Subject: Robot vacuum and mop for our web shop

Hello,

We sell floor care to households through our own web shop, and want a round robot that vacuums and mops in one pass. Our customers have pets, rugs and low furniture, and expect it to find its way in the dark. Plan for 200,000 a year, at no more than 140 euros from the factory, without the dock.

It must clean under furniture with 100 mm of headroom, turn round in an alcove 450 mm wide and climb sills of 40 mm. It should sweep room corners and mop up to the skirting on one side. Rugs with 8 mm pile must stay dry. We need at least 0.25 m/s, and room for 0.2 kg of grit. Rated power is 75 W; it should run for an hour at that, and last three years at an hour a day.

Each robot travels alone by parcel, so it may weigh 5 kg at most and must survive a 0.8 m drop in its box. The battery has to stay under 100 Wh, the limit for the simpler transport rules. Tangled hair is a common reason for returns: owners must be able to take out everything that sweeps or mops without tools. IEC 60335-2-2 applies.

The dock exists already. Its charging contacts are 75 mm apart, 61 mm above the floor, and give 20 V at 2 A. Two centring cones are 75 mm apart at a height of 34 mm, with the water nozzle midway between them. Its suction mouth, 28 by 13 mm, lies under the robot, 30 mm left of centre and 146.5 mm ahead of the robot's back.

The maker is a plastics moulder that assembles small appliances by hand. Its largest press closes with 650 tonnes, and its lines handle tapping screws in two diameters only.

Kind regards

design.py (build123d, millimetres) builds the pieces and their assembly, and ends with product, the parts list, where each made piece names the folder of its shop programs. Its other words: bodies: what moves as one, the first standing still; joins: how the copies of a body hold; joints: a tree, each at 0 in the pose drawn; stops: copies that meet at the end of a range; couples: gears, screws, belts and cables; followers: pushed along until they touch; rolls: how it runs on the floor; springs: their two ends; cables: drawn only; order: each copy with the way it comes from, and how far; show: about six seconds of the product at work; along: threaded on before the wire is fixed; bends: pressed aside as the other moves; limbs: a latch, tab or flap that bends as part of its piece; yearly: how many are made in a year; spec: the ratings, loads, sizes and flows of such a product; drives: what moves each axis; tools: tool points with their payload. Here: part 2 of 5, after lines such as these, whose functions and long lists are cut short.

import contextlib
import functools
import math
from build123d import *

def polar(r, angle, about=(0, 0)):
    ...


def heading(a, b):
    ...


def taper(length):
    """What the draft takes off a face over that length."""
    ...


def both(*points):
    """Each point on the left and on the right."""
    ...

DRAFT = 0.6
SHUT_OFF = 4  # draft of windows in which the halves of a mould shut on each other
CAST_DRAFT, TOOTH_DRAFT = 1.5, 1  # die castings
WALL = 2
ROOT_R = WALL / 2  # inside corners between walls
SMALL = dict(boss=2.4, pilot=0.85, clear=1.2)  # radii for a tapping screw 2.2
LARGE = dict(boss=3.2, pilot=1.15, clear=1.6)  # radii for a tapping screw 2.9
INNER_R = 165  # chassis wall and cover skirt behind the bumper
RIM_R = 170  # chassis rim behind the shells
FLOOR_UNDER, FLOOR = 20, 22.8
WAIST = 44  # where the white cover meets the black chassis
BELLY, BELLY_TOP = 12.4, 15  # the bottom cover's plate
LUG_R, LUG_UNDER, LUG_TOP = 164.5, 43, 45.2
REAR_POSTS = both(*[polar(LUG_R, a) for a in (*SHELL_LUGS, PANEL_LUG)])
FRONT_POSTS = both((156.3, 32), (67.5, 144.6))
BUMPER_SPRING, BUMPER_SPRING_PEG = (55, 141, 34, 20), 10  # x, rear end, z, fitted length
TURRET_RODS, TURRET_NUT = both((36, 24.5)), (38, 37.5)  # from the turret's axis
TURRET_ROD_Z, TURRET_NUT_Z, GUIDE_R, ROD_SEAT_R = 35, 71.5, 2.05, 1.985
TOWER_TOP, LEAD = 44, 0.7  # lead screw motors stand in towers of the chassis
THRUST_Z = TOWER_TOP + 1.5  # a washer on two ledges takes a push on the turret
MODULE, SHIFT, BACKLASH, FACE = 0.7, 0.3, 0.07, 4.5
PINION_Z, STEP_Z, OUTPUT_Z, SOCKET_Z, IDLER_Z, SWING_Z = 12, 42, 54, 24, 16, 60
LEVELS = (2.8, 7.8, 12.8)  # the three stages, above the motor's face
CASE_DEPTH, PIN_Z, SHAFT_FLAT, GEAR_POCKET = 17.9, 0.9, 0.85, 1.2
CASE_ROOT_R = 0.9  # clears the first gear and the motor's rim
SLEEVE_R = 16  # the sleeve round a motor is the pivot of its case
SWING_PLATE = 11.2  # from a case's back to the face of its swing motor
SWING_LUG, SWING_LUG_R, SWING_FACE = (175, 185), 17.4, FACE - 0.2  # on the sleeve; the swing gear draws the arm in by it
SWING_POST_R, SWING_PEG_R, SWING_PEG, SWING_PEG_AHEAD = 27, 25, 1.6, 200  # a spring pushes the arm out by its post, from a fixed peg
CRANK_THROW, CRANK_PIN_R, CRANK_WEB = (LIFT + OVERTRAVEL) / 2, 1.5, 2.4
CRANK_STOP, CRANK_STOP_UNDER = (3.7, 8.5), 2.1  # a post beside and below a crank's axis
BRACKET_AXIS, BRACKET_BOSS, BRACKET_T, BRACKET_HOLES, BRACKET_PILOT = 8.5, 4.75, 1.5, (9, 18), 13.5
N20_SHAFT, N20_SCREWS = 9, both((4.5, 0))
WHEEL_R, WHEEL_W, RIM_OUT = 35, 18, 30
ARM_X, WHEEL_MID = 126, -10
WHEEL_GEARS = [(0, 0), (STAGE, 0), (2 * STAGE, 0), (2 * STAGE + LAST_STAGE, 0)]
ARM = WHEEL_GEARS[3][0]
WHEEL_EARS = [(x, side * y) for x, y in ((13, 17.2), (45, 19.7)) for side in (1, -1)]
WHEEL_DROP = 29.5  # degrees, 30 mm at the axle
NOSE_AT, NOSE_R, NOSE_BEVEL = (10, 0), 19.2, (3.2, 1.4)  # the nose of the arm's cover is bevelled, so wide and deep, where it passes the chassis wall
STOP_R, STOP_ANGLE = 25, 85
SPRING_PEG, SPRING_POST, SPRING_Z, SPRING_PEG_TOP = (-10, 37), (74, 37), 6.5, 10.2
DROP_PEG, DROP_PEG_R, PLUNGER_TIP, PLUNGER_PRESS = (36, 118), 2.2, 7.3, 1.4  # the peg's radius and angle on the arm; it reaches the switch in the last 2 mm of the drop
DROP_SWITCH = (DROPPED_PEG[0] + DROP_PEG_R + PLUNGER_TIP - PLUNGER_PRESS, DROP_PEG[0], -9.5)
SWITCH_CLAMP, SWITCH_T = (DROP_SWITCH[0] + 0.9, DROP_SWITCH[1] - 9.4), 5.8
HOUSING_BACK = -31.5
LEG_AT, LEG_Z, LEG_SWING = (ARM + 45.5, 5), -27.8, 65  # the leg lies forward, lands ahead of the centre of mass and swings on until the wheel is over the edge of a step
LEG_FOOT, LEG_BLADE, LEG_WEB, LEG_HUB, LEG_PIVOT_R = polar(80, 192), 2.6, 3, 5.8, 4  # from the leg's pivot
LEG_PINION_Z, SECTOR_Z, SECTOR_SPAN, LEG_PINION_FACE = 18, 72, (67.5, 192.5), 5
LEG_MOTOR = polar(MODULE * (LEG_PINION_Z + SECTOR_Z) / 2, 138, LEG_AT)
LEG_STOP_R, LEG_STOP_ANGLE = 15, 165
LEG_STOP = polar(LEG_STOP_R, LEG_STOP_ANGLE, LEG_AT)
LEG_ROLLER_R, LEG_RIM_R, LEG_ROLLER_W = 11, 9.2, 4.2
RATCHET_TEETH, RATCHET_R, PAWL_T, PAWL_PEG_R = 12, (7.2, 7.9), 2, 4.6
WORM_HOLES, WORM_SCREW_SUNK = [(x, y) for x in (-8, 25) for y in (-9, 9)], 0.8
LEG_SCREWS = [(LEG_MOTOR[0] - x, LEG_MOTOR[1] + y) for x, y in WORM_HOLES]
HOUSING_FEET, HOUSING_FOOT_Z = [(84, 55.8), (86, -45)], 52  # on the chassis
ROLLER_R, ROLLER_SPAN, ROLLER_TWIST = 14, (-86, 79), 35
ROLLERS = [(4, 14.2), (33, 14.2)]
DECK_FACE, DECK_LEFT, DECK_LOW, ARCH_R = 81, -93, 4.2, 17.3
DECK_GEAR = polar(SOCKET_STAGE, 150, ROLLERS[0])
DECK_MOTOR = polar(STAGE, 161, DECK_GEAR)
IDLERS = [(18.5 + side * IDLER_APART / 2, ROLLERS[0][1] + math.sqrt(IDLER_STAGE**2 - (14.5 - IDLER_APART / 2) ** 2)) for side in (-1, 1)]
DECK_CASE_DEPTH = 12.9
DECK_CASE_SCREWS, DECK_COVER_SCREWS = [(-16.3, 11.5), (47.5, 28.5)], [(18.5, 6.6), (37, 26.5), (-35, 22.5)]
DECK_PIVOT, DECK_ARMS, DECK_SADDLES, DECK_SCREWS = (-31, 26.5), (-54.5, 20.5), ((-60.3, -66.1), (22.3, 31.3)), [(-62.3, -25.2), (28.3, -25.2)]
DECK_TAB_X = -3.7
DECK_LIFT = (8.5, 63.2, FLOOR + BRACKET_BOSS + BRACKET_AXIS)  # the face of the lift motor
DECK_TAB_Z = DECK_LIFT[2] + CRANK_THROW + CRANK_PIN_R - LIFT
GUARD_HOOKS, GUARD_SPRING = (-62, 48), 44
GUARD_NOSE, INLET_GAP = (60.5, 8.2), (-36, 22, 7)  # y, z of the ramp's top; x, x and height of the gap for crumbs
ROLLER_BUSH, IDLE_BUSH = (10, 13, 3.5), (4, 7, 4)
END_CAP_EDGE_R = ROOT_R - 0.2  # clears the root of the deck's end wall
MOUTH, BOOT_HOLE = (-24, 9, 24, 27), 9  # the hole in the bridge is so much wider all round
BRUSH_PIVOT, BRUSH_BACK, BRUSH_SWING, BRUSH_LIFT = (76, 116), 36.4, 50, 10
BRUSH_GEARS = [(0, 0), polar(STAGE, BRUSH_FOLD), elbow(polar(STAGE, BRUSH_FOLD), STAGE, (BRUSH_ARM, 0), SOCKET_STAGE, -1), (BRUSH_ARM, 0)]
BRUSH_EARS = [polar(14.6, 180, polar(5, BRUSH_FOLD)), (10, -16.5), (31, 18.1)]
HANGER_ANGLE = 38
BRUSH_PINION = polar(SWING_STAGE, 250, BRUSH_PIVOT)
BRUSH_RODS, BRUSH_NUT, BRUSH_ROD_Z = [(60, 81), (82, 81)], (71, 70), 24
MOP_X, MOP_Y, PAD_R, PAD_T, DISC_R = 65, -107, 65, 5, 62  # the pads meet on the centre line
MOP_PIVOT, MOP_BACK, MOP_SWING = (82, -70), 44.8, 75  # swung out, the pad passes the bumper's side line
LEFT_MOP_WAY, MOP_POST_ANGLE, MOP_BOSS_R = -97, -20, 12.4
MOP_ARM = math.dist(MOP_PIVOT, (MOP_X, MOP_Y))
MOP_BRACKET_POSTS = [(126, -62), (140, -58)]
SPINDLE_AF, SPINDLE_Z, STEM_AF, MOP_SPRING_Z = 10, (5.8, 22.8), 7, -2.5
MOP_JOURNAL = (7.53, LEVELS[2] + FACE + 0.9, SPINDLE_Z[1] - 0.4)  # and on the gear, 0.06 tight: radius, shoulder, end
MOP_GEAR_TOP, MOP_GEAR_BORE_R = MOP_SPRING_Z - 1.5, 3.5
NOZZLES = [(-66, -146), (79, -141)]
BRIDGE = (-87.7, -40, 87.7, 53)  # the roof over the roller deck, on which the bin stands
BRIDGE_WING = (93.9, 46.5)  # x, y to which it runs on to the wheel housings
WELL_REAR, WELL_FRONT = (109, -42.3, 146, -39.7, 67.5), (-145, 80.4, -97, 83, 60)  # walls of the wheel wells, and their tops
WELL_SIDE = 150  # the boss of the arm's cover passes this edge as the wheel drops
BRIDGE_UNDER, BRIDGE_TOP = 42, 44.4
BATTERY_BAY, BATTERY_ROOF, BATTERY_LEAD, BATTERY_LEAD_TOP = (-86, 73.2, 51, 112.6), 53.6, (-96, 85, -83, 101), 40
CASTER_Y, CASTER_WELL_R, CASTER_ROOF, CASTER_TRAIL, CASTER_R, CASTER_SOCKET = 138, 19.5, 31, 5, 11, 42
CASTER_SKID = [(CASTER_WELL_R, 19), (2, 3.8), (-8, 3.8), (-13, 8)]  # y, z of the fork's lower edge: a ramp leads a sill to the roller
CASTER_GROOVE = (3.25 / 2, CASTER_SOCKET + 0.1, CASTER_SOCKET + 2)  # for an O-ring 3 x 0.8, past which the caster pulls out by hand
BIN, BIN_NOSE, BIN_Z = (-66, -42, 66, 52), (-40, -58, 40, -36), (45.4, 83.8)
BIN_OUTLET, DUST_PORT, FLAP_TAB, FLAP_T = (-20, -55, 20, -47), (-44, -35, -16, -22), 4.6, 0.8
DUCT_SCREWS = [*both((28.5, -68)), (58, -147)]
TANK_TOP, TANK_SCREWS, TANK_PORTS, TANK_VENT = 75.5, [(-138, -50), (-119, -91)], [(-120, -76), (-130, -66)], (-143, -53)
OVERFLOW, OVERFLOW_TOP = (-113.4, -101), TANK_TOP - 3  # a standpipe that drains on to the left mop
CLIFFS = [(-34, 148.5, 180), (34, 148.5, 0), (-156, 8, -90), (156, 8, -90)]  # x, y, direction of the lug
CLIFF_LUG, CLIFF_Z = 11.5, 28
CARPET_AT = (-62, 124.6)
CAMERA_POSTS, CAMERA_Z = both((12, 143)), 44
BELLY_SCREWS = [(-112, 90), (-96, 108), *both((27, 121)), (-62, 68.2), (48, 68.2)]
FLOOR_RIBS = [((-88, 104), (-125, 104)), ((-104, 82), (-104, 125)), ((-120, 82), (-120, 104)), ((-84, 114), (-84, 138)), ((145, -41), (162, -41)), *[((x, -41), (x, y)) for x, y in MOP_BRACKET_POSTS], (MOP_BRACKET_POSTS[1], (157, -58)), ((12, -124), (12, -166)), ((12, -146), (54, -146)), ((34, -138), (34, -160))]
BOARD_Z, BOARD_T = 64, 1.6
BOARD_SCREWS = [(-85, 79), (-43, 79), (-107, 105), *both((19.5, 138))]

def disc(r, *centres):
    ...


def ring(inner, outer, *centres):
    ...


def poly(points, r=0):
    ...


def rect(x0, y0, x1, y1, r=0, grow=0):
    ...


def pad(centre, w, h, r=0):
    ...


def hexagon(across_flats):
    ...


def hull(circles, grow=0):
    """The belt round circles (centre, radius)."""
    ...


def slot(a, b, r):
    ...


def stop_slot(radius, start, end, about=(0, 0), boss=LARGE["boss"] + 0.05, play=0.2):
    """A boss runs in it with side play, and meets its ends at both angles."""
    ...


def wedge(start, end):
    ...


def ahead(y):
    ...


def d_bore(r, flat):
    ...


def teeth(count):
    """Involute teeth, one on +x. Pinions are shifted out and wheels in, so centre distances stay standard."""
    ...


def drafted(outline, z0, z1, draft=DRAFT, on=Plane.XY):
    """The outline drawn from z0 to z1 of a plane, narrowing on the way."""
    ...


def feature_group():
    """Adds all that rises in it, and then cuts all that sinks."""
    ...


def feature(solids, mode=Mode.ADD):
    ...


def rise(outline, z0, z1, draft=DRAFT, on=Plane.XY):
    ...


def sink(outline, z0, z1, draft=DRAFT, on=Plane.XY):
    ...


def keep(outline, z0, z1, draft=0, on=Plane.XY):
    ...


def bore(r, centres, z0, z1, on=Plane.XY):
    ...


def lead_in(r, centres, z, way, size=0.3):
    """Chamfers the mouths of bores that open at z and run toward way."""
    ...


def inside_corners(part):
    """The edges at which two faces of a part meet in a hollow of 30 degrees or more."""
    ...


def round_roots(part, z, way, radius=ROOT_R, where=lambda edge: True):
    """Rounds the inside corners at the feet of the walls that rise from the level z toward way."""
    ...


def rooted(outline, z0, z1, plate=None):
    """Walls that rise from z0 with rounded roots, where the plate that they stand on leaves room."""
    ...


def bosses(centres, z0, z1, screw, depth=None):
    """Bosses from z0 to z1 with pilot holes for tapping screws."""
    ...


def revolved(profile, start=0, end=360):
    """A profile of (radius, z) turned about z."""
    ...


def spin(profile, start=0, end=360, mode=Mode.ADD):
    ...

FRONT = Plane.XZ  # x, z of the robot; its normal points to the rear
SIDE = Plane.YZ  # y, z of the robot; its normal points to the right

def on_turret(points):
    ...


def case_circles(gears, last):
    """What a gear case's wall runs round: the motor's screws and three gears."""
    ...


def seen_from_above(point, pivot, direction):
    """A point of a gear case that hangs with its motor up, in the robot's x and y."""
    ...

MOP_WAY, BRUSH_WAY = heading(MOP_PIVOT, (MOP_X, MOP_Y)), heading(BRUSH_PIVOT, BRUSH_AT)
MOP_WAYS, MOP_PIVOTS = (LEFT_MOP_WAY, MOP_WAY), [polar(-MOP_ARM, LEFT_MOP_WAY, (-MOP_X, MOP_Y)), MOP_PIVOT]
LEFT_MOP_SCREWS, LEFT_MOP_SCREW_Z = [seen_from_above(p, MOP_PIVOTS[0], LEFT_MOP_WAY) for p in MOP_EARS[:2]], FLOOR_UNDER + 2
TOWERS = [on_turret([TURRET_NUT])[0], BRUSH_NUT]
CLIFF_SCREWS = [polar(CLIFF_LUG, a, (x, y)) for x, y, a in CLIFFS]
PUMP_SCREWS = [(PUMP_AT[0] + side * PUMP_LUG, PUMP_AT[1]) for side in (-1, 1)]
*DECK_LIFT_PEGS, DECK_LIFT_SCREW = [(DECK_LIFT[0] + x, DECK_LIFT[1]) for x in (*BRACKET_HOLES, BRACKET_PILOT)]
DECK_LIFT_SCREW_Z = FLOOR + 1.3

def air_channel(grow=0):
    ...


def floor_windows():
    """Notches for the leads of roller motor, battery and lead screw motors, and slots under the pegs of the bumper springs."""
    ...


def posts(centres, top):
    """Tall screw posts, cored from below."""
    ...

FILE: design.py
def make_chassis():
    (x0, y0, x1, y1), (wing_x, wing_y) = BRIDGE, BRIDGE_WING
    caster, thick, outer, over_roots = (0, CASTER_Y), 2.4, 3, FLOOR + ROOT_R
    with BuildPart() as chassis:
        with feature_group():  # floor and rim
            rise(disc(INNER_R) + (disc(RIM_R) - ahead(-17)), FLOOR_UNDER, FLOOR, 0)
            rise((ring(INNER_R - outer, INNER_R) & ahead(-18.5)) - wedge(27, 63), FLOOR, WAIST)
            rim = ring(RIM_R - outer, RIM_R) - ahead(-17) - rect(-51, -200, 51, 0)
            rise((rim - disc(RIM_R - thick)) & wedge(-80, -50), FLOOR, 29)  # low behind the exhaust slots, and open where the mop swings out
            rise(rim - wedge(-80, -33), FLOOR, LUG_UNDER - 0.4)
            sink(rect(-97.8, y0, 97.8, y1), FLOOR_UNDER, FLOOR, 0)
        round_roots(chassis, FLOOR, 1, where=lambda edge: edge.length > 20)

        with feature_group():  # the bridge over the roller deck, the air channel behind it, and pockets that open downward
            rise(rect(x0 - 2, y1, x1 + 2, y1 + thick) + rect(-wing_x - 2, y0 - thick, wing_x + 2, y0), FLOOR, BRIDGE_TOP)
            rise(rect(x0, y0 - 1, x1, y1 + 1) + rect(-wing_x, y0 - 1, wing_x, wing_y), BRIDGE_UNDER, BRIDGE_TOP, 0)
            rise(air_channel(WALL) - air_channel(), FLOOR, BRIDGE_TOP - 3.2)
            left, rear, right, front, top = WELL_REAR
            rise(rect(left, rear, right, front) + rect(-left, rear, -right, front), FLOOR, top)
            rise(rect(*DUST_PORT, 4, 2.1), BRIDGE_UNDER, BELLY)  # the dock empties the bin through this
            sink(rect(*DUST_PORT, 2.4, 0.2), BELLY, BRIDGE_TOP)
            rise(rect(*BATTERY_BAY, 3.4, 2.4), FLOOR, BATTERY_ROOF + 2.2)
            sink(rect(*BATTERY_BAY, 1.5), FLOOR_UNDER, BATTERY_ROOF)
            for x, y in TOWERS:
                rise(pad((x, y), 16.8, 14.8, 2.4), FLOOR, TOWER_TOP)
                sink(pad((x, y), 12.8, 10.8, 0.4), FLOOR_UNDER, TOWER_TOP - 1.5)
        round_roots(chassis, FLOOR, 1, where=lambda edge: (edge @ 0.5).length < INNER_R - outer)
        round_roots(chassis, BRIDGE_UNDER, -1)
        round_roots(chassis, BATTERY_ROOF, -1)
        rooted(disc(CASTER_WELL_R + WALL, caster), FLOOR, CASTER_ROOF + 2.2)
        sink(disc(CASTER_WELL_R, caster), FLOOR_UNDER, CASTER_ROOF)
        round_roots(chassis, CASTER_ROOF, -1)

        with feature_group():  # ribs, and the openings in floor and bridge
            rise(ring(INNER_R - outer + 0.3, RIM_R - 0.5) & rect(-200, -21.2, 200, -17.4), FLOOR, LUG_UNDER - 0.6)
            for a, b in FLOOR_RIBS:
                rooted(slot(a, b, 0.9), FLOOR, FLOOR + 7)
            rise(ring(INNER_R - outer, INNER_R) & rect(-200, -12, 200, 8), FLOOR_UNDER, 15)  # closes the bumper's gap
            *wall, top = WELL_FRONT
            rooted(rect(*wall) & disc(INNER_R - 1.5), FLOOR, WAIST)
            rise(rect(*wall, 0, -taper(WAIST - FLOOR) - 0.1) & disc(INNER_R - outer - 0.4), WAIST, top)
            rise(rect(-56, -34, -54, 45) + rect(54, -34, 56, 45), BRIDGE_TOP, BIN_Z[0], 0)  # the bin stands on these
            sink(rect(*MOUTH, WALL + BOOT_HOLE, BOOT_HOLE), BRIDGE_UNDER, BRIDGE_TOP, 0)
            bosses(DECK_SCREWS, BRIDGE_UNDER, DECK_PIVOT[1] - 2.6, LARGE)
            for left, right in map(sorted, DECK_SADDLES):
                rise(rect(left, DECK_PIVOT[0] - 5.3, right, DECK_PIVOT[0] + 4.3), BRIDGE_UNDER, DECK_PIVOT[1] - 2.6)
                sink(slot(DECK_PIVOT, (DECK_PIVOT[0], 15), 2.6), left - 2, right + 2, 0, SIDE)
                sink(rect(left + 1.6, DECK_PIVOT[0] - 3.7, right - 1.6, DECK_PIVOT[0] + 1.7), BRIDGE_TOP, DECK_PIVOT[1] + 4.6)
            for side in (-1, 1):
                wheel_well = (rect(side * 94, -38, side * WELL_SIDE, 50) + rect(side * 92.6, 45, side * WELL_SIDE, 76)) & disc(161.5)
                sink(wheel_well + rect(side * 97, -50.5, side * 107.5, -30), FLOOR_UNDER, over_roots, 0)
                sink(rect(side * wing_x, y0 - 4, side * 98, y0 + 2) + rect(side * x1, y1 - 2, side * 93, y1 + 4), FLOOR_UNDER, BRIDGE_TOP, 0)  # the bridge's walls end with its roof
            arm = [(seen_from_above(c, BRUSH_PIVOT, BRUSH_WAY + swing), r) for c, r in case_circles(BRUSH_GEARS, SOCKET_Z) + [(e, SMALL["boss"]) for e in BRUSH_EARS] for swing in (0, BRUSH_SWING / 2, BRUSH_SWING)]
            sink(hull(arm, 1) + (wedge(33, 60) & ring(150, 170)), FLOOR_UNDER, over_roots, 0)
            sink(disc(MOP_BOSS_R + 0.8, (-MOP_X, MOP_Y)) + stop_slot(MOP_ARM, MOP_WAY, MOP_WAY + MOP_SWING, MOP_PIVOT, MOP_BOSS_R, 0.8), FLOOR_UNDER, FLOOR, 0)  # its ends stop the right mop
            for x, y, a in CLIFFS:
                sink(Pos(x, y) * Rot(0, 0, a) * pad((0, 0), 14.4, 8.4, 1), FLOOR_UNDER, FLOOR, 0)

        with feature_group():  # seats of caster, sensor, motors and springs
            rise(disc(4.2, caster), CASTER_ROOF + 2.2, CASTER_SOCKET)
            sink(disc(2.17, caster), CASTER_SOCKET, CASTER_ROOF)
            lead_in(2.06, [caster], CASTER_ROOF, 1, 0.6)
            rise(disc(9, CARPET_AT), FLOOR, 30)
            rise(disc(9, CARPET_AT), FLOOR_UNDER, BELLY_TOP)
            sink(disc(7.15, CARPET_AT), BELLY, 28)
            bore(4.6, [CARPET_AT], 28, 30)  # its plug passes
            for x, y in TOWERS:
                bore(2.2, [(x, y)], 40, TOWER_TOP)
                bore(0.9, [(x + dx, y) for dx, _ in N20_SCREWS], 40, TOWER_TOP)
            x, y = TOWERS[0]
            rise(pad((x, y - 4.8), 10, 4.4) + pad((x, y + 4.8), 10, 4.4), TOWER_TOP, THRUST_Z, 0)
            sink(rect(DECK_TAB_X - 6, 42.5, DECK_TAB_X + 2, 70.6), FLOOR_UNDER, BRIDGE_TOP)
            face, axis, height = DECK_LIFT
            web = face - N20_SHAFT
            sink(rect(DECK_TAB_X - 6, 69, web + CRANK_WEB + 0.8, 71.3), FLOOR_UNDER, BATTERY_ROOF + 2.2, -DRAFT)  # room for the deck's tab and crank
            rise(rect(web, y1 + 1.5, web + CRANK_WEB, axis - CRANK_STOP[0]), FLOOR, height - CRANK_STOP_UNDER)  # stops the crank
            x, rear, z, _ = BUMPER_SPRING
            for side in (-1, 1):  # seats and pegs of the bumper springs
                sink(pad((side * x, 156), 7.6, 14), WAIST, FLOOR + 3)
                rise(pad((side * x, rear - 1.2), 9, 2.4 + 2 * taper(z - FLOOR)), FLOOR, z + 4)
                rise(rect(side * x - 1, rear - 1, side * x + 1, rear + BUMPER_SPRING_PEG), z - 2, z + 2)
            feature(floor_windows(), Mode.SUBTRACT)

        with feature_group():  # posts and bosses
            posts(REAR_POSTS, LUG_UNDER)
            posts(FRONT_POSTS, LUG_TOP)
            for post in REAR_POSTS + FRONT_POSTS:  # tied to the wall
                rise(slot(post, polar(1.6, heading((0, 0), post), post), LARGE["boss"]), FLOOR, LUG_UNDER - 0.5)
            posts(both(*HOUSING_FEET), HOUSING_FOOT_Z)
            posts(MOP_BRACKET_POSTS, MOP_BACK + SWING_PLATE - WALL)
            posts(DUCT_SCREWS, BRIDGE_TOP - 2.2)
            posts(BOARD_SCREWS[2:3], BOARD_Z)
            bosses(BOARD_SCREWS[:2], BATTERY_ROOF + 2.2, BOARD_Z, LARGE, 9.2)
            bosses(BOARD_SCREWS[3:], CASTER_ROOF, BOARD_Z, LARGE, 10.5)
            sink(disc(2, *BOARD_SCREWS[3:]), FLOOR_UNDER, BOARD_Z - 12.2)
            rise(disc(3.7, *BOARD_SCREWS[3:]) - disc(CASTER_WELL_R + 0.5, caster), FLOOR, CASTER_ROOF + 1)
            bosses(CAMERA_POSTS, CASTER_ROOF + 2.2, CAMERA_Z, LARGE)
            bosses(CLIFF_SCREWS + PUMP_SCREWS, FLOOR, CLIFF_Z, SMALL, 6.4)
            rise(disc(2, *DECK_LIFT_PEGS) + disc(3.6, DECK_LIFT_SCREW), FLOOR, FLOOR + BRACKET_BOSS)  # the deck's lift motor is pegged, and screwed from below
            rise(disc(SMALL["clear"] - 0.08, *DECK_LIFT_PEGS), FLOOR + BRACKET_BOSS, FLOOR + BRACKET_BOSS + BRACKET_T, 0)
            sink(disc(SMALL["clear"] + 0.1, DECK_LIFT_SCREW), FLOOR_UNDER, 30)
            sink(disc(2.4, DECK_LIFT_SCREW), FLOOR_UNDER, DECK_LIFT_SCREW_Z)
            rise(disc(LARGE["boss"], *BELLY_SCREWS), FLOOR, 25)
            bosses(BELLY_SCREWS, FLOOR_UNDER, BELLY_TOP, LARGE, 8.4)
            for rods, top, seat in ((on_turret(TURRET_RODS), 45, TURRET_ROD_Z), (BRUSH_RODS, 31.8, BRUSH_ROD_Z)):
                rise(disc(4, *rods), FLOOR, top)
                bore(ROD_SEAT_R, rods, top, seat)
                lead_in(ROD_SEAT_R, rods, top, -1)
                feature([revolved([(0, seat - 1.64), (1.9, seat - 0.5), (1.9, seat), (0, seat)]).moved(Pos(*rod)) for rod in rods], Mode.SUBTRACT)  # the drill's point
            for x, y in on_turret(TURRET_RODS):  # tied to the battery bay
                rise(rect(x - 2.2, BATTERY_BAY[3] + 1, x + 2.2, y), FLOOR, 44.5)
                rise(slot((x, y), (1.3 * x, y), 1.1), FLOOR, 44)
            sink(disc(2.2, *on_turret(TURRET_RODS)), FLOOR_UNDER, TURRET_ROD_Z - 3.4)
            rise(disc(5.5, *MOP_PIVOTS) + disc(3.8, *LEFT_MOP_SCREWS), FLOOR, MOP_BACK - CASE_DEPTH - WALL, 0)
            sink(disc(3.14, *MOP_PIVOTS), FLOOR_UNDER, 30)
            sink(disc(SMALL["clear"] + 0.05, *LEFT_MOP_SCREWS, *TANK_SCREWS), FLOOR_UNDER, 30)
            bore(2.3, LEFT_MOP_SCREWS, FLOOR_UNDER, LEFT_MOP_SCREW_Z)
            bore(2.3, TANK_SCREWS, FLOOR_UNDER, FLOOR_UNDER + 1.3)
            bore(2.6, [OVERFLOW], FLOOR_UNDER, FLOOR)
            rise(disc(2.8, *NOZZLES), FLOOR, 28)  # the tubes are pushed into these, and drip on the mop discs
            sink(disc(1.42, *NOZZLES), 28, FLOOR)
            bore(0.8, NOZZLES, FLOOR_UNDER, FLOOR)
    return chassis.part


# ================================================================ gears
def cored(count, hub, z0, z1):
    """Thins a gear to a web from both faces."""
    rim = MODULE * count / 2 - 3.2
    sink(ring(hub, rim), z0, z0 + GEAR_POCKET, 0)
    sink(ring(hub, rim), z1, z1 - GEAR_POCKET, 0)


def make_motor_pinion():
    with BuildPart() as pinion, feature_group():
        rise(teeth(PINION_Z), 0, FACE + 0.5, 0)
        sink(d_bore(1.18, SHAFT_FLAT + 0.03), 0, 6, 0)
    return pinion.part


def make_step_gear():
    with BuildPart() as gear, feature_group():
        rise(teeth(STEP_Z), 0, FACE, 0)
        cored(STEP_Z, 5.3, 0, FACE)
        sink(ring(3, 5.4), 0, 1.2, 0)
        rise(teeth(PINION_Z), FACE, 2 * FACE + 0.8, 0)
        bore(1.06, [(0, 0)], 0, 10)
        lead_in(1.06, [(0, 0)], 0, 1)
    return gear.part


def make_idler():
    with BuildPart() as gear, feature_group():
        rise(teeth(IDLER_Z), 0, FACE, 0)
        bore(1.06, [(0, 0)], 0, FACE)
        lead_in(1.06, [(0, 0)], 0, 1)
    return gear.part


def make_socket_gear():
    """Drives a roller or the side brush through a square socket."""
    with BuildPart() as gear, feature_group():
        rise(teeth(SOCKET_Z), 0, FACE, 0)
        rise(disc(4.9), FACE, 12, 0)
        sink(pad((0, 0), 5.3, 5.3), 12, 5)
        sink(pad((0, 0), 6.1, 6.1), 12, 11.5, 40)
        sink(ring(2.6, 5.2), 0, 2.4, 0)
        bore(SMALL["pilot"], [(0, 0)], 0, 5)
    return gear.part


def make_wheel_gear():
    with BuildPart() as gear, feature_group():
        rise(teeth(OUTPUT_Z), 0, FACE, 0)
        cored(OUTPUT_Z, 5.6, 0, FACE)
        rise(disc(5.6), 0, 4.3 - LEVELS[2])
        rise(disc(5.6), FACE, FACE + 0.4, 0)
        bore(3, [(0, 0)], -10, 10)
        lead_in(3, [(0, 0)], FACE + 0.4, -1)
    return gear.part


def make_mop_gear():
    """Built in the case's z. The spindle slides in its hexagon, and the spring bears under its top."""
    low, high, (journal, shoulder, end) = LEVELS[2], LEVELS[2] + FACE, MOP_JOURNAL
    with BuildPart() as gear:
        rise(teeth(OUTPUT_Z), low, high, 0)
        cored(OUTPUT_Z, 7, low, high)
        rise(disc(7.6), low + GEAR_POCKET, MOP_GEAR_TOP)
        rise(disc(8.4), high - GEAR_POCKET, shoulder, 0)
        round_roots(gear, low + GEAR_POCKET, -1)
        round_roots(gear, high - GEAR_POCKET, 1)
        rise(disc(journal), shoulder, end, 0)
        sink(hexagon(SPINDLE_AF + 0.6), SPINDLE_Z[1], MOP_SPRING_Z)
        bore(MOP_GEAR_BORE_R, [(0, 0)], -10, 0)
    return gear.part


def make_swing_gear():
    """Turns on the sleeve. A knock swings the arm in against its spring, while the lug runs free in the recess."""
    with BuildPart() as gear, feature_group():
        rise(teeth(SWING_Z), 0, SWING_FACE, 0)
        sink(disc(SLEEVE_R + 0.15) + (disc(SWING_LUG_R + 0.3) & wedge(SWING_LUG[0], SWING_LUG[1] + MOP_SWING + 2)), 0, FACE, 0)
    return gear.part


def make_swing_pinion():
    """z from its motor's face."""
    with BuildPart() as pinion, feature_group():
        rise(teeth(PINION_Z), SWING_PLATE - FACE, SWING_PLATE - 0.4, 0)
        rise(disc(2.9), SWING_PLATE - FACE, 3.5)
        sink(d_bore(1.54, 1.04), 0, 11, 0)
    return pinion.part


def make_leg_pinion():
    with BuildPart() as pinion, feature_group():
        rise(teeth(LEG_PINION_Z), 0, LEG_PINION_FACE, 0)
        sink(d_bore(3.03, 2.53), 0, LEG_PINION_FACE, 0)
    return pinion.part


def make_crank():
    """z from its motor's face. Just past each dead centre, its finger or its web meets a post."""
    with BuildPart() as crank:
        rise(disc(3.2), N20_SHAFT - CRANK_WEB, 3.2)
        rise(hull([((0, 0), 3.4), ((CRANK_THROW, 0), 1.9)]) + slot((0, 0), (0, -5.5), 1.7), N20_SHAFT - CRANK_WEB, N20_SHAFT, 0)
        rise(disc(CRANK_PIN_R, (CRANK_THROW, 0)), N20_SHAFT, N20_SHAFT + 4.5, 0)
        sink(d_bore(1.54, 1.04), 0, N20_SHAFT, 0)
    return crank.part


def make_motor_bracket():
    """An angle for an N20 gear motor, whose face lies on z = 0; the foot is at -y."""
    t, low = BRACKET_T, -BRACKET_AXIS
    with BuildPart() as bracket:
        rise(rect(low + 2 * t, 0, 5.5, t) + (ring(t, 2 * t, (low + 2 * t, -t)) & rect(low, -t, low + 2 * t, t)) + rect(low, -22, low + t, -t), -7.5, 7.5, 0, SIDE)
        bore(2.1, [(0, 0)], 0, t)
        bore(0.9, N20_SCREWS, 0, t)
        bore(SMALL["clear"], [(0, -z) for z in BRACKET_HOLES], 0, 10, FRONT)
        bore(0.9, [(0, -BRACKET_PILOT)], 0, 10, FRONT)  # for a tapping screw from below
    return bracket.part


# ================================================================ gear cases: the motor's face on z = 0, the gears above it
def motor_screws(gears, apart):
    return [polar(apart / 2, heading(gears[0], gears[1]) + side * 90, gears[0]) for side in (-1, 1)]


def case_tray(circles, depth, wall, plate=None, sleeve=0):
    """The floor of a gear case, with its wall on one face and any sleeve on the other."""
    more = drafted(plate, 0, WALL, 0) + drafted(ring(SLEEVE_R - 1.8, SLEEVE_R), 0, -sleeve) if sleeve else []
    with BuildPart(mode=Mode.PRIVATE) as tray:
        add(drafted(hull(circles), 0, WALL) + drafted(hull(circles) - hull(circles, -wall), 0, depth) + more)
        room = hull(circles, -1).faces()[0]
        round_roots(tray, WALL, 1, CASE_ROOT_R, lambda edge: room.is_inside(edge @ 0.5 - Vector(0, 0, WALL)))
        if sleeve:
            round_roots(tray, 0, -1, CASE_ROOT_R, lambda edge: (edge @ 0.5).length < SLEEVE_R - 1)
    return tray.part.solids()


def gear_case(gears, last, ears, sleeve, motor=(10, 16, 2.5), extra=None):
    circles, (boss, apart, thread) = case_circles(gears, last), motor
    plate = hull(circles, -1) + disc(SLEEVE_R) + disc(SMALL["boss"] + 0.2, *ears)
    feature(case_tray(circles, CASE_DEPTH, 1.85, plate + extra if extra else plate, sleeve))
    bosses(ears, WALL, CASE_DEPTH, SMALL, 8)
    sink(disc(1.2, *ears), 0, CASE_DEPTH - 9.2)
    rise(disc(2.6, gears[1]), WALL, LEVELS[0] - 0.15, 0)
    rise(disc(2.6, gears[2]), WALL, LEVELS[1] - 0.15)
    bore(0.99, gears[1:3], PIN_Z, 10)
    bore(boss / 2 + 0.05, [(0, 0)], 0, WALL)
    bore(thread / 2 + 0.15, motor_screws(gears, apart), 0, WALL)
    bore(thread + 0.1, motor_screws(gears, apart), WALL, WALL + CASE_ROOT_R)  # seats of their heads


def gear_cover(gears, last, ears):
    """Built in its case's z."""
    top = CASE_DEPTH + WALL
    rise(hull(case_circles(gears, last)) + disc(SMALL["boss"] + 0.2, *ears), CASE_DEPTH, top, 0)
    rise(disc(2.5, gears[1]), CASE_DEPTH, LEVELS[2] - 0.05)
    rise(disc(2.4, *gears[1:3]), top, top + 1.9, 0)
    bore(0.99, gears[1:3], 10, PIN_Z + 20.05)
    bore(SMALL["clear"], ears, CASE_DEPTH, top)


def swing_lug():
    rise(ring(SLEEVE_R - 1, SWING_LUG_R) & wedge(*SWING_LUG), 0, 0.3 - FACE)


def swing_seat(pivot, pinion, post):
    """The ring in which a case's sleeve turns, the seat of its swing motor and the peg of its spring; z from the case's back, upward."""
    peg = polar(SWING_PEG_R, post + SWING_PEG_AHEAD, pivot)
    rise(hull([(pivot, 10), (peg, SWING_PEG + 0.8)]), SWING_PLATE - WALL, SWING_PLATE, 0)
    rise(disc(SWING_PEG, peg), SWING_PLATE - WALL, SWING_PLATE - WALL - 3, 0)
    rise(disc(SLEEVE_R + 2.3, pivot), SWING_PLATE - WALL, FACE + 0.2)
    bore(SLEEVE_R + 0.12, [pivot], 0, SWING_PLATE)
    lead_in(SLEEVE_R + 0.12, [pivot], FACE + 0.2, 1, 0.5)
    screws = [polar(x, heading(pivot, pinion) + 90, pinion) for x, _ in N20_SCREWS]
    bore(2.1, [pinion], 0, SWING_PLATE)
    bore(0.9, screws, 0, SWING_PLATE)
    sink(slot(*screws, 1.8), SWING_PLATE - WALL, SWING_PLATE - 1.5, 0)


# ================================================================ wheel and leg
@functools.cache
def make_left_arm():
    axle = WHEEL_GEARS[3]
    with BuildPart() as arm, feature_group():
        gear_case(WHEEL_GEARS, OUTPUT_Z, WHEEL_EARS, 26, extra=poly([(-8, 5), (-16, 14), (-20.5, 32), (-15, 41), (-5, 41), (14, 24), (14, 5)], 2.5))
        sink(stop_slot(STOP_R, STOP_ANGLE, STOP_ANGLE + WHEEL_DROP), 0, WALL, 0)  # its ends stop the arm
        bosses([SPRING_PEG], WALL, SPRING_PEG_TOP, SMALL)
        rise(disc(DROP_PEG_R + 0.07, polar(*DROP_PEG)), 0, DROP_SWITCH[2] + 1)  # works the drop switch
        rise(disc(6.9, axle), WALL, 4.1, 0)
        bore(4.98, [axle], 0, 5)
        lead_in(4.98, [axle], 4.1, -1)
    return arm.part


def make_right_arm():
    with BuildPart() as arm:
        add(mirror(make_left_arm(), Plane.XZ, mode=Mode.PRIVATE))
    return arm.part


def make_arm_cover():
    axle, top, (wide, deep) = WHEEL_GEARS[3], CASE_DEPTH + WALL, NOSE_BEVEL
    with BuildPart() as cover:
        with feature_group():
            gear_cover(WHEEL_GEARS, OUTPUT_Z, WHEEL_EARS)
            rise(disc(6.8, axle), top, top + 3.1)
            bore(4.98, [axle], CASE_DEPTH, CASE_DEPTH + 4)
            lead_in(4.98, [axle], CASE_DEPTH, 1)
        with Locations(NOSE_AT):
            spin([(NOSE_R - wide, top), (NOSE_R, top - deep), (NOSE_R, top)], 115, 245, Mode.SUBTRACT)
    return cover.part


def housing_feet():
    """The feet in the housing's own x and z."""
    return [(ARM - y, x - ARM_X) for x, y in HOUSING_FEET]

@functools.cache
def make_left_housing():
    back, face, foot = HOUSING_BACK, HOUSING_BACK + WALL, HOUSING_FOOT_Z - WHEEL_R
    switch_x, switch_y, switch_z = DROP_SWITCH
    pegs, stop = [(switch_x, switch_y + side * 3.25) for side in (-1, 1)], polar(STOP_R, STOP_ANGLE)
    plate = poly([(-12, 8), (-4, 30), (5, 43.2), (14, 43.2), (17, 41), (96, 41), (111, 26), (111, 3), (103, -1), (84, 7.5), (10, 7.5)], 2) + disc(SLEEVE_R + 2.7) + disc(6.6, LEG_AT)
    with BuildPart() as housing:
        rise(plate, back, face, 0)
        rooted(poly([(14, 7.8), (17, 7.8), (20, 14), (20, 39), (95, 39), (101, 33), (102.4, 34.4), (95.8, 41), (18, 41), (18, 14.5)]) - disc(SLEEVE_R + 1), face, -0.3, plate)  # front wall and roof of the well
        rise(disc(SLEEVE_R + 2.5), face, -0.3)
        for side in (-1, 1):  # webs that carry the stop's load
            rise(slot(stop, polar(SLEEVE_R + 1.3, STOP_ANGLE + side * 26), 1.1), face, -0.3)
        sink(disc(SLEEVE_R + 0.17), -0.3, face)  # the arm's sleeve turns in this
        lead_in(SLEEVE_R + 0.17, [(0, 0)], -0.3, -1, 0.5)
        bore(14.4, [(0, 0)], back, face)
        rooted(rect(switch_x - 1.5, SWITCH_CLAMP[1], switch_x + 1.5, switch_y + 6.5, 1), face, switch_z, plate)
        rise(disc(0.95, *pegs), switch_z - 1, switch_z + 3, 0)
        for at, top, screw in ((stop, WALL + 0.2, LARGE), (SPRING_POST, SPRING_PEG_TOP, SMALL), (SWITCH_CLAMP, switch_z + SWITCH_T, SMALL)):
            bosses([at], face, top, screw, 10)
            sink(disc(screw["pilot"] + 0.75, at), back, top - 11.5)
        rise(disc(6.4, LEG_AT) + disc(4.6, LEG_STOP), face, LEG_Z - 0.1, 0)  # the leg runs between these and two washers
        rise(disc(LEG_PIVOT_R, LEG_AT), LEG_Z - 0.1, LEG_Z + LEG_HUB + 0.1)
        rise(disc(LARGE["boss"] + 0.05, LEG_STOP), LEG_Z - 0.1, LEG_Z + LEG_WEB + 0.1)
        sink(disc(LARGE["pilot"] + 0.05, LEG_AT, LEG_STOP), LEG_Z + LEG_HUB + 0.1, back)
        bore(5.5, [LEG_MOTOR], back, face)
        bore(1.7, LEG_SCREWS, back, face)
        bore(3.1, LEG_SCREWS, face - WORM_SCREW_SUNK, face)
        for x, z in housing_feet():
            blade = drafted(rect(x - 4.3, foot, x + 4.3, foot + 2.6, 0, taper(back - z)), back + 1, z - 5)[0]
            add(blade & drafted(disc(4.2, (x, z)) + rect(x - 5, z, x + 5, 0), 0, -30, 0, FRONT)[0])
            bore(LARGE["clear"], [(x, z)], 1 - foot, -foot - 3, FRONT)
    return housing.part


def make_right_housing():
    with BuildPart() as housing:
        add(mirror(make_left_housing(), Plane.XZ, mode=Mode.PRIVATE))
    return housing.part


def rim_profile():
    """The rim is crowned, which drafts it."""
    return [(RIM_OUT - 0.2, -WHEEL_W / 2), (RIM_OUT, 0), (RIM_OUT - 0.2, WHEEL_W / 2)]


def make_wheel_hub():
    half = WHEEL_W / 2
    with BuildPart() as hub:
        spin([*rim_profile(), (RIM_OUT - 2, half), (RIM_OUT - 2.2, 1), (5.4, 1), (5.2, half + 0.7), (2.75, half + 0.7), (2.75, -5), (5.3, -5), (5.4, -1), (RIM_OUT - 2.2, -1), (RIM_OUT - 2, -half)])
        for way in (-1, 1):
            round_roots(hub, way * WALL / 2, way)
        with PolarLocations(0, 6):
            rise(rect(4.8, -0.7, RIM_OUT - 1.5, 0.7), 1, half - 1.5)
        lead_in(2.75, [(0, 0)], half + 0.7, -1)
    return hub.part


def make_tyre():
    half, blocks = WHEEL_W / 2, 20
    with BuildPart() as tyre:
        spin([*rim_profile(), (WHEEL_R - 2.1, half), (WHEEL_R - 2, 0), (WHEEL_R - 2.1, -half)])
        block = ring(WHEEL_R - 3, WHEEL_R) & wedge(-5.5, 5.5)
        for row, z in enumerate((-half, half)):  # two staggered rows of tread
            with PolarLocations(0, blocks, 180 / blocks * row):
                rise(block, 0, z, 0)
    return tyre.part


AXLE = [(0, -15), (2.35, -15), (2.77, -14.5), (2.77, -0.6), (2.97, -0.2), (2.97, 8), (3.02, 8.1), (3.02, 17.4), (2.97, 17.5), (2.97, 21.2), (2.6, 21.6), (0, 21.6)]
LEG_PIN = [(0, 0), (1.2, 0), (1.52, 0.4), (1.52, 6.1), (2.8, 6.1), (2.8, 6.8), (2.5, 7.1), (0, 7.1)]
CASTER_PIN = [(0, -12), (1.2, -12), (1.5, -11.6), (1.5, 7.8), (1.53, 8), (1.53, 12), (0, 12)]
CASTER_STEM = [(0, 23.4), (1.6, 23.4), (2, 23.9), (2, CASTER_GROOVE[2] + 1.2), (1.4, CASTER_GROOVE[2] + 2.2), (0, CASTER_GROOVE[2] + 2.2)]


def make_axle():
    with BuildPart() as axle:  # knurled under the hub and under the gear
        spin(AXLE)
    return axle.part


def make_leg_pin():
    with BuildPart() as pin:
        spin(LEG_PIN)
    return pin.part


def make_caster_stem():
    with BuildPart() as stem:
        spin(CASTER_STEM)
        sink(ring(CASTER_GROOVE[0], 3), *CASTER_GROOVE[1:], 0)
    return stem.part


def make_caster_pin():
    with BuildPart() as pin:  # knurled at its thick end
        spin(CASTER_PIN)
    return pin.part


def pawl_pegs(about=(0, 0)):
    return [polar(PAWL_PEG_R, angle, about) for angle in (0, 180)]


def leg_outline(grow=0):
    return hull([((0, 0), 7), (LEG_FOOT, 6)], grow)


def leg_casting():
    """A lever with a toothed sector; the ends of the slot stop it."""
    with BuildPart() as leg:
        rise(leg_outline(), 0, LEG_BLADE, CAST_DRAFT)
        rise((teeth(SECTOR_Z) & wedge(*SECTOR_SPAN)) + (leg_outline(-1) & disc(23)), 0, LEG_WEB, TOOTH_DRAFT)
        rise(leg_outline() - leg_outline(-1.9) - disc(LEG_ROLLER_R + 1.5, LEG_FOOT) - disc(LEG_STOP_R + 6.5), 0, 6.5, CAST_DRAFT)
        rise(disc(7), 0, LEG_HUB, CAST_DRAFT)
        rise(disc(0.8, *pawl_pegs(LEG_FOOT)), LEG_BLADE, LEG_BLADE + PAWL_T - 0.2, CAST_DRAFT)
        sink(stop_slot(LEG_STOP_R, LEG_STOP_ANGLE - LEG_SWING, LEG_STOP_ANGLE), 0, LEG_WEB, -CAST_DRAFT)
        sink(disc(LEG_PIVOT_R + 0.1), 0, LEG_HUB)
    return leg.part


def make_left_leg():
    with BuildPart() as leg:
        add(leg_casting())
        bore(1.5, [LEG_FOOT], 0, LEG_BLADE)
    return leg.part


def make_right_leg():
    with BuildPart() as leg:
        add(mirror(make_left_leg(), Plane.XZ, mode=Mode.PRIVATE))
    return leg.part


def make_leg_pawl():
    """Lets the roller run forward and holds it backward, so that the leg, swinging down and back, pushes the robot up a step. The right one is turned over."""
    tip, root = RATCHET_R
    inner, outer = tip - 1.05, tip - 0.15
    with BuildPart() as pawl:
        with BuildSketch() as outline:
            add(disc(5.2) + disc(2.2, *pawl_pegs()))
            with PolarLocations(0, 2):  # under load the arms lean outward on the teeth
                add(ring(inner, outer) & wedge(0, 125))
                add(poly([polar(inner, 125), polar(outer, 125), polar(root - 0.1, 145), polar(root - 1.15, 145)]))
            add(disc(3) + disc(0.85, *pawl_pegs()), mode=Mode.SUBTRACT)
        extrude(outline.sketch, PAWL_T)
    return pawl.part


def make_leg_roller():
    (tip, root), r, w = RATCHET_R, LEG_RIM_R, LEG_ROLLER_W
    with BuildPart() as roller:
        spin([(1.62, 0), (2.8, 0), (2.8, PAWL_T), (root, PAWL_T), (root, 0), (r - 0.1, 0), (r, w / 2), (r - 0.1, w), (r - 1.5, w), (r - 1.6, 3.1), (1.62, 3.1)])
        with PolarLocations(0, RATCHET_TEETH):
            rise(ring(tip, root + 0.5) & wedge(-4, 4), 0, PAWL_T, 0)
    return roller.part


def make_leg_tread():
    r, w = LEG_RIM_R, LEG_ROLLER_W
    with BuildPart() as tread:
        spin([(r - 0.1, 0), (LEG_ROLLER_R - 0.4, 0), (LEG_ROLLER_R, w / 2), (LEG_ROLLER_R - 0.4, w), (r - 0.1, w), (r, w / 2)])
    return tread.part


# ================================================================ caster
def under_skid():
    return drafted(poly([*CASTER_SKID, (-40, 8), (-40, -20), (40, -20), (40, CASTER_SKID[0][1])]), -40, 40, 0, SIDE)


def make_caster_fork():
    top, r = CASTER_ROOF - 2, CASTER_WELL_R - 1
    outer = [(0, 8), (r, 8), (r - 0.5, 22), (r - 4, top), (0, top)]
    with BuildPart() as fork:
        spin(outer)
        spin([(0, 8), (r - 1.8, 8), (r - 2.3, 21.6), (r - 5.1, top - 1.8), (0, top - 1.8)], mode=Mode.SUBTRACT)
        for side in (-1, 1):  # cheeks
            add(drafted(rect(side * 7.2, -22, side * 10.4, 22), top, 3)[0] & revolved([(0, 3), (r - 0.9, 3), *[(max(x - 0.9, 0), z - 0.9 * (z > 25)) for x, z in outer[1:]]]))
        rise(disc(4), top - 1, 23.2)
        fillet([edge for edge in inside_corners(fork) if edge.center().Z > CASTER_R], 0.8)
        add(under_skid(), mode=Mode.SUBTRACT)
        rise(disc(4), top, CASTER_ROOF - 0.05, 0)
        bore(1.98, [(0, 0)], 23.2, CASTER_ROOF)
        lead_in(1.98, [(0, 0)], CASTER_ROOF - 0.05, -1)
        bore(1.5, [(-CASTER_TRAIL, CASTER_R)], -12.5, 25, SIDE)
    return fork.part


def make_caster_roller():
    with BuildPart() as roller:
        with BuildSketch(Plane.XZ):
            with BuildLine():
                ThreePointArc((CASTER_R - 1.6, -6.8), (CASTER_R, 0), (CASTER_R - 1.6, 6.8))
                side = [(CASTER_R - 3.2, 6.8), (CASTER_R - 3.4, 1), (3.6, 1), (3.4, 7), (1.6, 7)]
                Polyline((CASTER_R - 1.6, 6.8), *side, *[(x, -z) for x, z in side[::-1]], (CASTER_R - 1.6, -6.8))
            make_face()
        revolve(axis=Axis.Z)
    return roller.part


# ================================================================ roller deck
def arch(r, low=DECK_LOW):
    """The housing's section round both rollers."""
    (rear, z), (front, _) = ROLLERS
    lean = 0.2
    return (slot(*ROLLERS, r) & rect(-50, z, 90, 50)) + poly([(rear - r, z), (rear - r - lean, low), (front + r + lean, low), (front + r, z)])


DECK_FLANGE = (ROLLERS[0][0] - ARCH_R - 2.4, ROLLERS[1][0] + ARCH_R + 2.4)
UNDER_ARM = [(DECK_FLANGE[0] - 1.2, DECK_PIVOT[1] - 3.5), (DECK_FLANGE[0], DECK_LOW + WALL), (DECK_FLANGE[0], DECK_LOW)]  # y, z of the webs' edges
UNDER_TAB = [(59, DECK_TAB_Z), (DECK_FLANGE[1] + 1.3, DECK_TAB_Z - 8), (DECK_FLANGE[1], DECK_LOW + WALL), (DECK_FLANGE[1], DECK_LOW)]


def deck_web(outline, x0, x1):
    """A web across the deck, which thins upward."""
    add(drafted(outline, x0, x1, 0, SIDE)[0] & drafted(rect(x0, -60, x1, 90), DECK_LOW, 40)[0])


def inlet_gap():
    """Crumbs pass here under the front of the deck and its guard."""
    left, right, top = INLET_GAP
    return drafted(rect(left, ROLLERS[1][0], right, 90), top, -20, -SHUT_OFF)


def make_deck():
    (pivot_y, pivot_z), top = DECK_PIVOT, ROLLERS[0][1] + ARCH_R
    with BuildPart() as deck:
        rise(arch(ARCH_R), DECK_LEFT - 1, DECK_FACE, 0, SIDE)
        keep(rect(DECK_LEFT, -50, 100, 90), DECK_LOW, 40, DRAFT)
        rise(rect(DECK_LEFT + 0.05, DECK_FLANGE[0], DECK_FACE - 9, DECK_FLANGE[1]), DECK_LOW, DECK_LOW + WALL, 0)
        rise(rect(*MOUTH, 4, WALL), top - 2, top + 3.6)
        for x in DECK_ARMS:
            deck_web(poly([(pivot_y, pivot_z - 3.5), *UNDER_ARM, (0, DECK_LOW), (0, pivot_z + 3.5), (pivot_y, pivot_z + 3.5)]) + disc(3.5, DECK_PIVOT), x - 1.7, x + 1.7)
        for arm, (_, end) in zip(DECK_ARMS, DECK_SADDLES):  # trunnions
            rise(disc(2.5, DECK_PIVOT), arm, end, 0, SIDE)
        tab = [(33, 20), (33, top), (43, top), (47.5, DECK_TAB_Z + 2.6), (70.6, DECK_TAB_Z + 2.6), (70.6, DECK_TAB_Z), *UNDER_TAB, (40, DECK_LOW)]
        deck_web(poly(tab), DECK_TAB_X - 1.75, DECK_TAB_X + 1.75)  # rests on the lift crank
        (rear_y, rear_z), (front_y, front_z) = DECK_CASE_SCREWS
        rise(poly([(rear_y - 2.4, DECK_LOW), (rear_y - 2.2, rear_z + 2.1), (0, rear_z + 2.1), (0, DECK_LOW)]), DECK_FACE - 7, DECK_FACE, 0, SIDE)
        sink(rect(DECK_FACE - 5.4, rear_y - 0.7, DECK_FACE - 1.6, rear_y + 3), DECK_LOW, rear_z - 2.2)
        rise(poly([(front_y + 2.6, 14), (front_y + 2.3, front_z + 2.2), (front_y - 2.3, front_z + 2.2), (front_y - 2.5, 14)]), DECK_FACE - 7, DECK_FACE, 0, SIDE)
        room = drafted(arch(ARCH_R - WALL, DECK_LOW - 1), DECK_LEFT, 100, 0, SIDE)[0]
        room = (room & drafted(rect(DECK_LEFT + WALL, -50, 110, 90), DECK_LOW - 1, 40)[0]).solid()
        add(room.fillet(ROOT_R, room.faces().sort_by(Axis.X)[0].edges().sort_by(Axis.Z)[1:]), mode=Mode.SUBTRACT)
        sink(rect(*MOUTH, 2), 20, 40)
        add(inlet_gap(), mode=Mode.SUBTRACT)
        bore(SMALL["pilot"], DECK_CASE_SCREWS, DECK_FACE - 5.5, DECK_FACE, SIDE)
    return deck.part


def guard_hooks():
    """x, the flange's edge and the way outward, for each latch."""
    return [(x, y, way) for x in GUARD_HOOKS for y, way in zip(DECK_FLANGE, (-1, 1))]


GUARD_FRONT = DECK_FLANGE[1] + 1.7


def under_ramp():
    return drafted(poly([(GUARD_FRONT - 1, DECK_LOW - WALL), GUARD_NOSE, (90, GUARD_NOSE[1]), (90, -20), (GUARD_FRONT - 1, -20)]), -120, 120, 0, SIDE)


def make_guard():
    """Its ramp lifts the deck over an edge. Each latch stands on a strip of the frame that springs sideways."""
    low, catch, (rear, _), (front, _), (nose_y, nose_z) = DECK_LOW - WALL, DECK_LOW + WALL + 0.05, *ROLLERS, GUARD_NOSE
    window = (ROLLER_SPAN[0] - 0.6, rear - 11.5, ROLLER_SPAN[1] + 0.2, front + 11.5)
    with BuildPart() as guard:
        rise(rect(DECK_LEFT, DECK_FLANGE[0] - 1.7, DECK_FACE - 0.2, GUARD_FRONT), low, DECK_LOW, 0)
        rise(poly([(GUARD_FRONT, low), (nose_y, low), GUARD_NOSE, (nose_y - 0.8, nose_z + 1.1), (nose_y - 2, nose_z + 1.1), (GUARD_FRONT, DECK_LOW + 1.5)]), DECK_LEFT, DECK_FACE - 0.2, 0, SIDE)
        add(under_ramp() + inlet_gap(), mode=Mode.SUBTRACT)
        sink(rect(*window), low, DECK_LOW, 0)
        sink(poly([(window[1] - 3, low), (window[1], low + 1.3), (window[1], low)]), window[0], window[2], 0, SIDE)  # the rear bar rides up too
        for x, y, way in guard_hooks():
            latch = [(0.1, DECK_LOW), (0.1, catch), (-0.7, catch + 0.3), (0.4, catch + 2.4), (1.5, catch + 2.4), (1.7, DECK_LOW)]
            rise(poly([(y + way * out, z) for out, z in latch]), x - 4, x + 4, 0, SIDE)
            sink(poly([(x + side * GUARD_SPRING / 2, y + way * out) for side, out in ((-1, 0.1), (1, 0.1), (1, -1.4), (-1, -1.4))]), low, DECK_LOW, 0)
        for x in GUARD_HOOKS:
            sink(pad((x, GUARD_FRONT + 0.5), GUARD_SPRING, 1), low, nose_z, 0)
        sink(pad((DECK_LEFT + WALL + 1, (rear + front) / 2), 3.6, 6, 1), DECK_LOW, DECK_LOW - 0.6)  # clears the end cap's gate
    return guard.part


def make_end_cap():
    """x, y are the robot's y, z."""
    with BuildPart() as cap:
        rise(arch(ARCH_R - WALL - 0.2, DECK_LOW + 0.05), 0, WALL, 0)
        fillet(cap.faces().sort_by(Axis.Z)[0].edges().sort_by(Axis.Y)[1:], END_CAP_EDGE_R)
        rise(disc(5.3, *ROLLERS), WALL, 4.3, 0)
        bore(IDLE_BUSH[1] / 2 - 0.02, ROLLERS, 0, 5)
        lead_in(IDLE_BUSH[1] / 2 - 0.02, ROLLERS, 4.3, -1)
    return cap.part


def deck_circles():
    return [(polar(5, heading(DECK_MOTOR, DECK_GEAR), DECK_MOTOR), 14), (DECK_GEAR, 17.5), *[(c, 11.2) for c in ROLLERS], (IDLERS[1], 8.8), (DECK_COVER_SCREWS[1], 3)]


def make_deck_case():
    """x, y are the robot's y, z."""
    pins, seat, top = [DECK_GEAR, *IDLERS], ROLLER_BUSH[1] / 2 - 0.02, LEVELS[0] - 0.15
    with BuildPart() as case, feature_group():
        feature(case_tray(deck_circles(), DECK_CASE_DEPTH, 1.7))
        rise(disc(2.6, *DECK_COVER_SCREWS) + disc(14, DECK_MOTOR) + hull([(DECK_CASE_SCREWS[1], 3), (ROLLERS[1], 9), (DECK_COVER_SCREWS[1], 2)]), 0, WALL, 0)
        bosses(DECK_COVER_SCREWS, WALL, DECK_CASE_DEPTH, SMALL)
        rise(disc(6.5, *ROLLERS), 0, -4.2)  # reaches into the roller's sleeve and keeps hair from the bush
        rise(disc(seat + 1.7, *ROLLERS), 0, -1.7, 0)
        rise(disc(2.5, *IDLERS), WALL, top, 0)
        rise(disc(2.5, DECK_GEAR), WALL, LEVELS[0] - 0.45, 0)
        bore(5.15, ROLLERS, -5, 3)
        bore(seat, ROLLERS, top - ROLLER_BUSH[2], top)
        lead_in(seat, ROLLERS, WALL, -1)
        bore(0.99, pins, PIN_Z, 3)
        bore(5.05, [DECK_MOTOR], 0, WALL)
        bore(1.4, motor_screws([DECK_MOTOR, DECK_GEAR], 16), 0, WALL)
        bore(SMALL["clear"], DECK_CASE_SCREWS, 0, WALL)
        bore(2.6, motor_screws([DECK_MOTOR, DECK_GEAR], 16), WALL, WALL + CASE_ROOT_R)  # seats of the screws' heads
        bore(2.2, DECK_CASE_SCREWS[:1], WALL, WALL + CASE_ROOT_R)
    return case.part


def make_deck_cover():
    low, top, pins = DECK_CASE_DEPTH, DECK_CASE_DEPTH + 1.6, [DECK_GEAR, *IDLERS]
    with BuildPart() as cover, feature_group():
        rise(hull(deck_circles()) + disc(2.6, *DECK_COVER_SCREWS), low, top, 0)
        rise(disc(2.5, *IDLERS) + ring(1.2, 2.5, ROLLERS[1]) + disc(1.4, polar(6.2, -30, ROLLERS[0])), low, LEVELS[0] + FACE + 0.15)
        rise(disc(2.5, DECK_GEAR), low, LEVELS[1] + FACE + 0.15, 0)
        rise(disc(2.3, *pins), top, top + 1.4, 0)
        bore(0.99, pins, 5, PIN_Z + 14.05)
        bore(SMALL["clear"], DECK_COVER_SCREWS, low, top)
    return cover.part


SLEEVE_L = ROLLER_SPAN[1] - ROLLER_SPAN[0]
TUBE_L, TUBE_R = SLEEVE_L - 6.2, 7


def roller_sections(outline):
    """An outline at stations along the roller, turned into a chevron."""
    return [(Pos(0, 0, SLEEVE_L * k / 6) * Rot(0, 0, 45 + ROLLER_TWIST * (abs(k) / 3 - 0.5)) * outline).faces()[0].outer_wire() for k in range(-3, 4)]


def make_roller_sleeve():
    """Four rubber vanes in a chevron, which gathers hair toward the mouth."""
    with BuildPart() as sleeve:
        rise(disc(TUBE_R + 1.6), -SLEEVE_L / 2, SLEEVE_L / 2, 0)
        with PolarLocations(0, 4):
            add(Solid.make_loft(roller_sections(poly([(TUBE_R + 0.8, -0.9), (ROLLER_R, -0.6), (ROLLER_R, 0.6), (TUBE_R + 0.8, 0.9)])), ruled=True))
        bore(TUBE_R, [(0, 0)], -SLEEVE_L, SLEEVE_L)
    return sleeve.part


def make_roller_tube():
    with BuildPart() as tube:
        rise(ring(TUBE_R - 1, TUBE_R), 0, TUBE_L, 0)
    return tube.part


def roller_plug():
    spin([(0, 1.7), (TUBE_R - 0.1, 1.7), (TUBE_R - 0.1, 0), (TUBE_R - 1.04, 0), (TUBE_R - 1.04, -6.4), (TUBE_R - 1.5, -7), (4.3, -7), (4.1, -0.3), (0, -0.3)])


def make_drive_plug():
    with BuildPart() as plug:
        roller_plug()
        rise(pad((0, 0), 5.1, 5.1), 1.7, 4.1, 0)
        rise(pad((0, 0), 5.1, 5.1), 4.1, 8.3, 10)  # tapered, so that the roller tilts out of its socket
        sink(disc(1.2), -0.3, 5.6)
    return plug.part


def make_idle_plug():
    with BuildPart() as plug:
        roller_plug()
        spin([(0, 1.7), (1.9, 1.7), (1.9, 5.7), (1.6, 6), (0, 6)])
    return plug.part


BOOT_TOP = BIN_Z[0] + 0.4


def make_boot():
    """Stretched over the deck's neck. Its lip lies on the bridge's edge and presses against the bin, however the deck floats; its wall folds as the deck lifts."""
    low, rim = ROLLERS[0][1] + ARCH_R, BOOT_HOLE + 3
    outside = [(WALL + 0.7, low), (WALL + 0.7, low + 4), (BOOT_HOLE - 4, BRIDGE_TOP - 1), (rim, BRIDGE_TOP + 0.75), (rim, BOOT_TOP)]  # from the mouth's edge, and z
    inside = [(WALL - 0.5, low), (WALL - 0.5, low + 4), (BOOT_HOLE - 4.7, BRIDGE_TOP - 0.5), (rim - 0.4, BOOT_TOP)]
    with BuildPart() as boot:
        for shape, profile in ((rise, outside), (sink, inside)):
            for (narrow, bottom), (wide, top) in zip(profile, profile[1:]):
                shape(rect(*MOUTH, WALL + wide, wide), top, bottom, math.degrees(math.atan((wide - narrow) / (top - bottom))))
    return boot.part


# ================================================================ side brush
def make_brush_case():
    hanger = polar(SWING_POST_R, HANGER_ANGLE)
    with BuildPart() as case, feature_group():
        gear_case(BRUSH_GEARS, SOCKET_Z, BRUSH_EARS, SWING_PLATE, (6, 17, 2), disc(SWING_LUG_R) & wedge(*SWING_LUG))
        swing_lug()
        bosses([hanger], 0, -SWING_PLATE - 0.2, LARGE)
    return case.part


def make_brush_cover():
    out = BRUSH_GEARS[3]
    with BuildPart() as cover, feature_group():
        gear_cover(BRUSH_GEARS, SOCKET_Z, BRUSH_EARS)
        rise(disc(6.8, out), CASE_DEPTH + WALL, LEVELS[2] + 11.9)
        rise(disc(6.5, out), CASE_DEPTH, LEVELS[2] + FACE + 0.15, 0)
        bore(5, [out], 10, 30)
        lead_in(5, [out], LEVELS[2] + FACE + 0.15, 1)
    return cover.part


def make_brush_carrier():
    """z from the brush case's back, upward."""
    under, first = SWING_PLATE - WALL, BRUSH_WAY - HANGER_ANGLE
    with BuildPart() as carrier, feature_group():
        rise(hull([(BRUSH_PIVOT, SLEEVE_R + 2.4), (BRUSH_NUT, 5.6), *[(c, 4.4) for c in BRUSH_RODS]]) + hull([(BRUSH_PIVOT, 15), *[(polar(SWING_POST_R, first + BRUSH_SWING * k / 3, BRUSH_PIVOT), 5.8) for k in range(4)]]), under, SWING_PLATE, 0)
        swing_seat(BRUSH_PIVOT, BRUSH_PINION, first)
        sink(stop_slot(SWING_POST_R, first, first + BRUSH_SWING, BRUSH_PIVOT), under, SWING_PLATE, 0)  # its ends stop the arm
        rise(disc(4.2, *BRUSH_RODS), under, 31.85 - BRUSH_BACK)
        bore(GUIDE_R, BRUSH_RODS, -10, 20)
        lead_in(GUIDE_R, BRUSH_RODS, 31.85 - BRUSH_BACK, 1)
        rise(disc(5.4, BRUSH_NUT), SWING_PLATE, SWING_PLATE + 5.4)
        bore(3.48, [BRUSH_NUT], under + 1.4, 20)
        bore(2.4, [BRUSH_NUT], 0, 20)
    return carrier.part


HUB_TOP, HUB_SEAT = BRUSH_BACK - LEVELS[2] - 12, 10
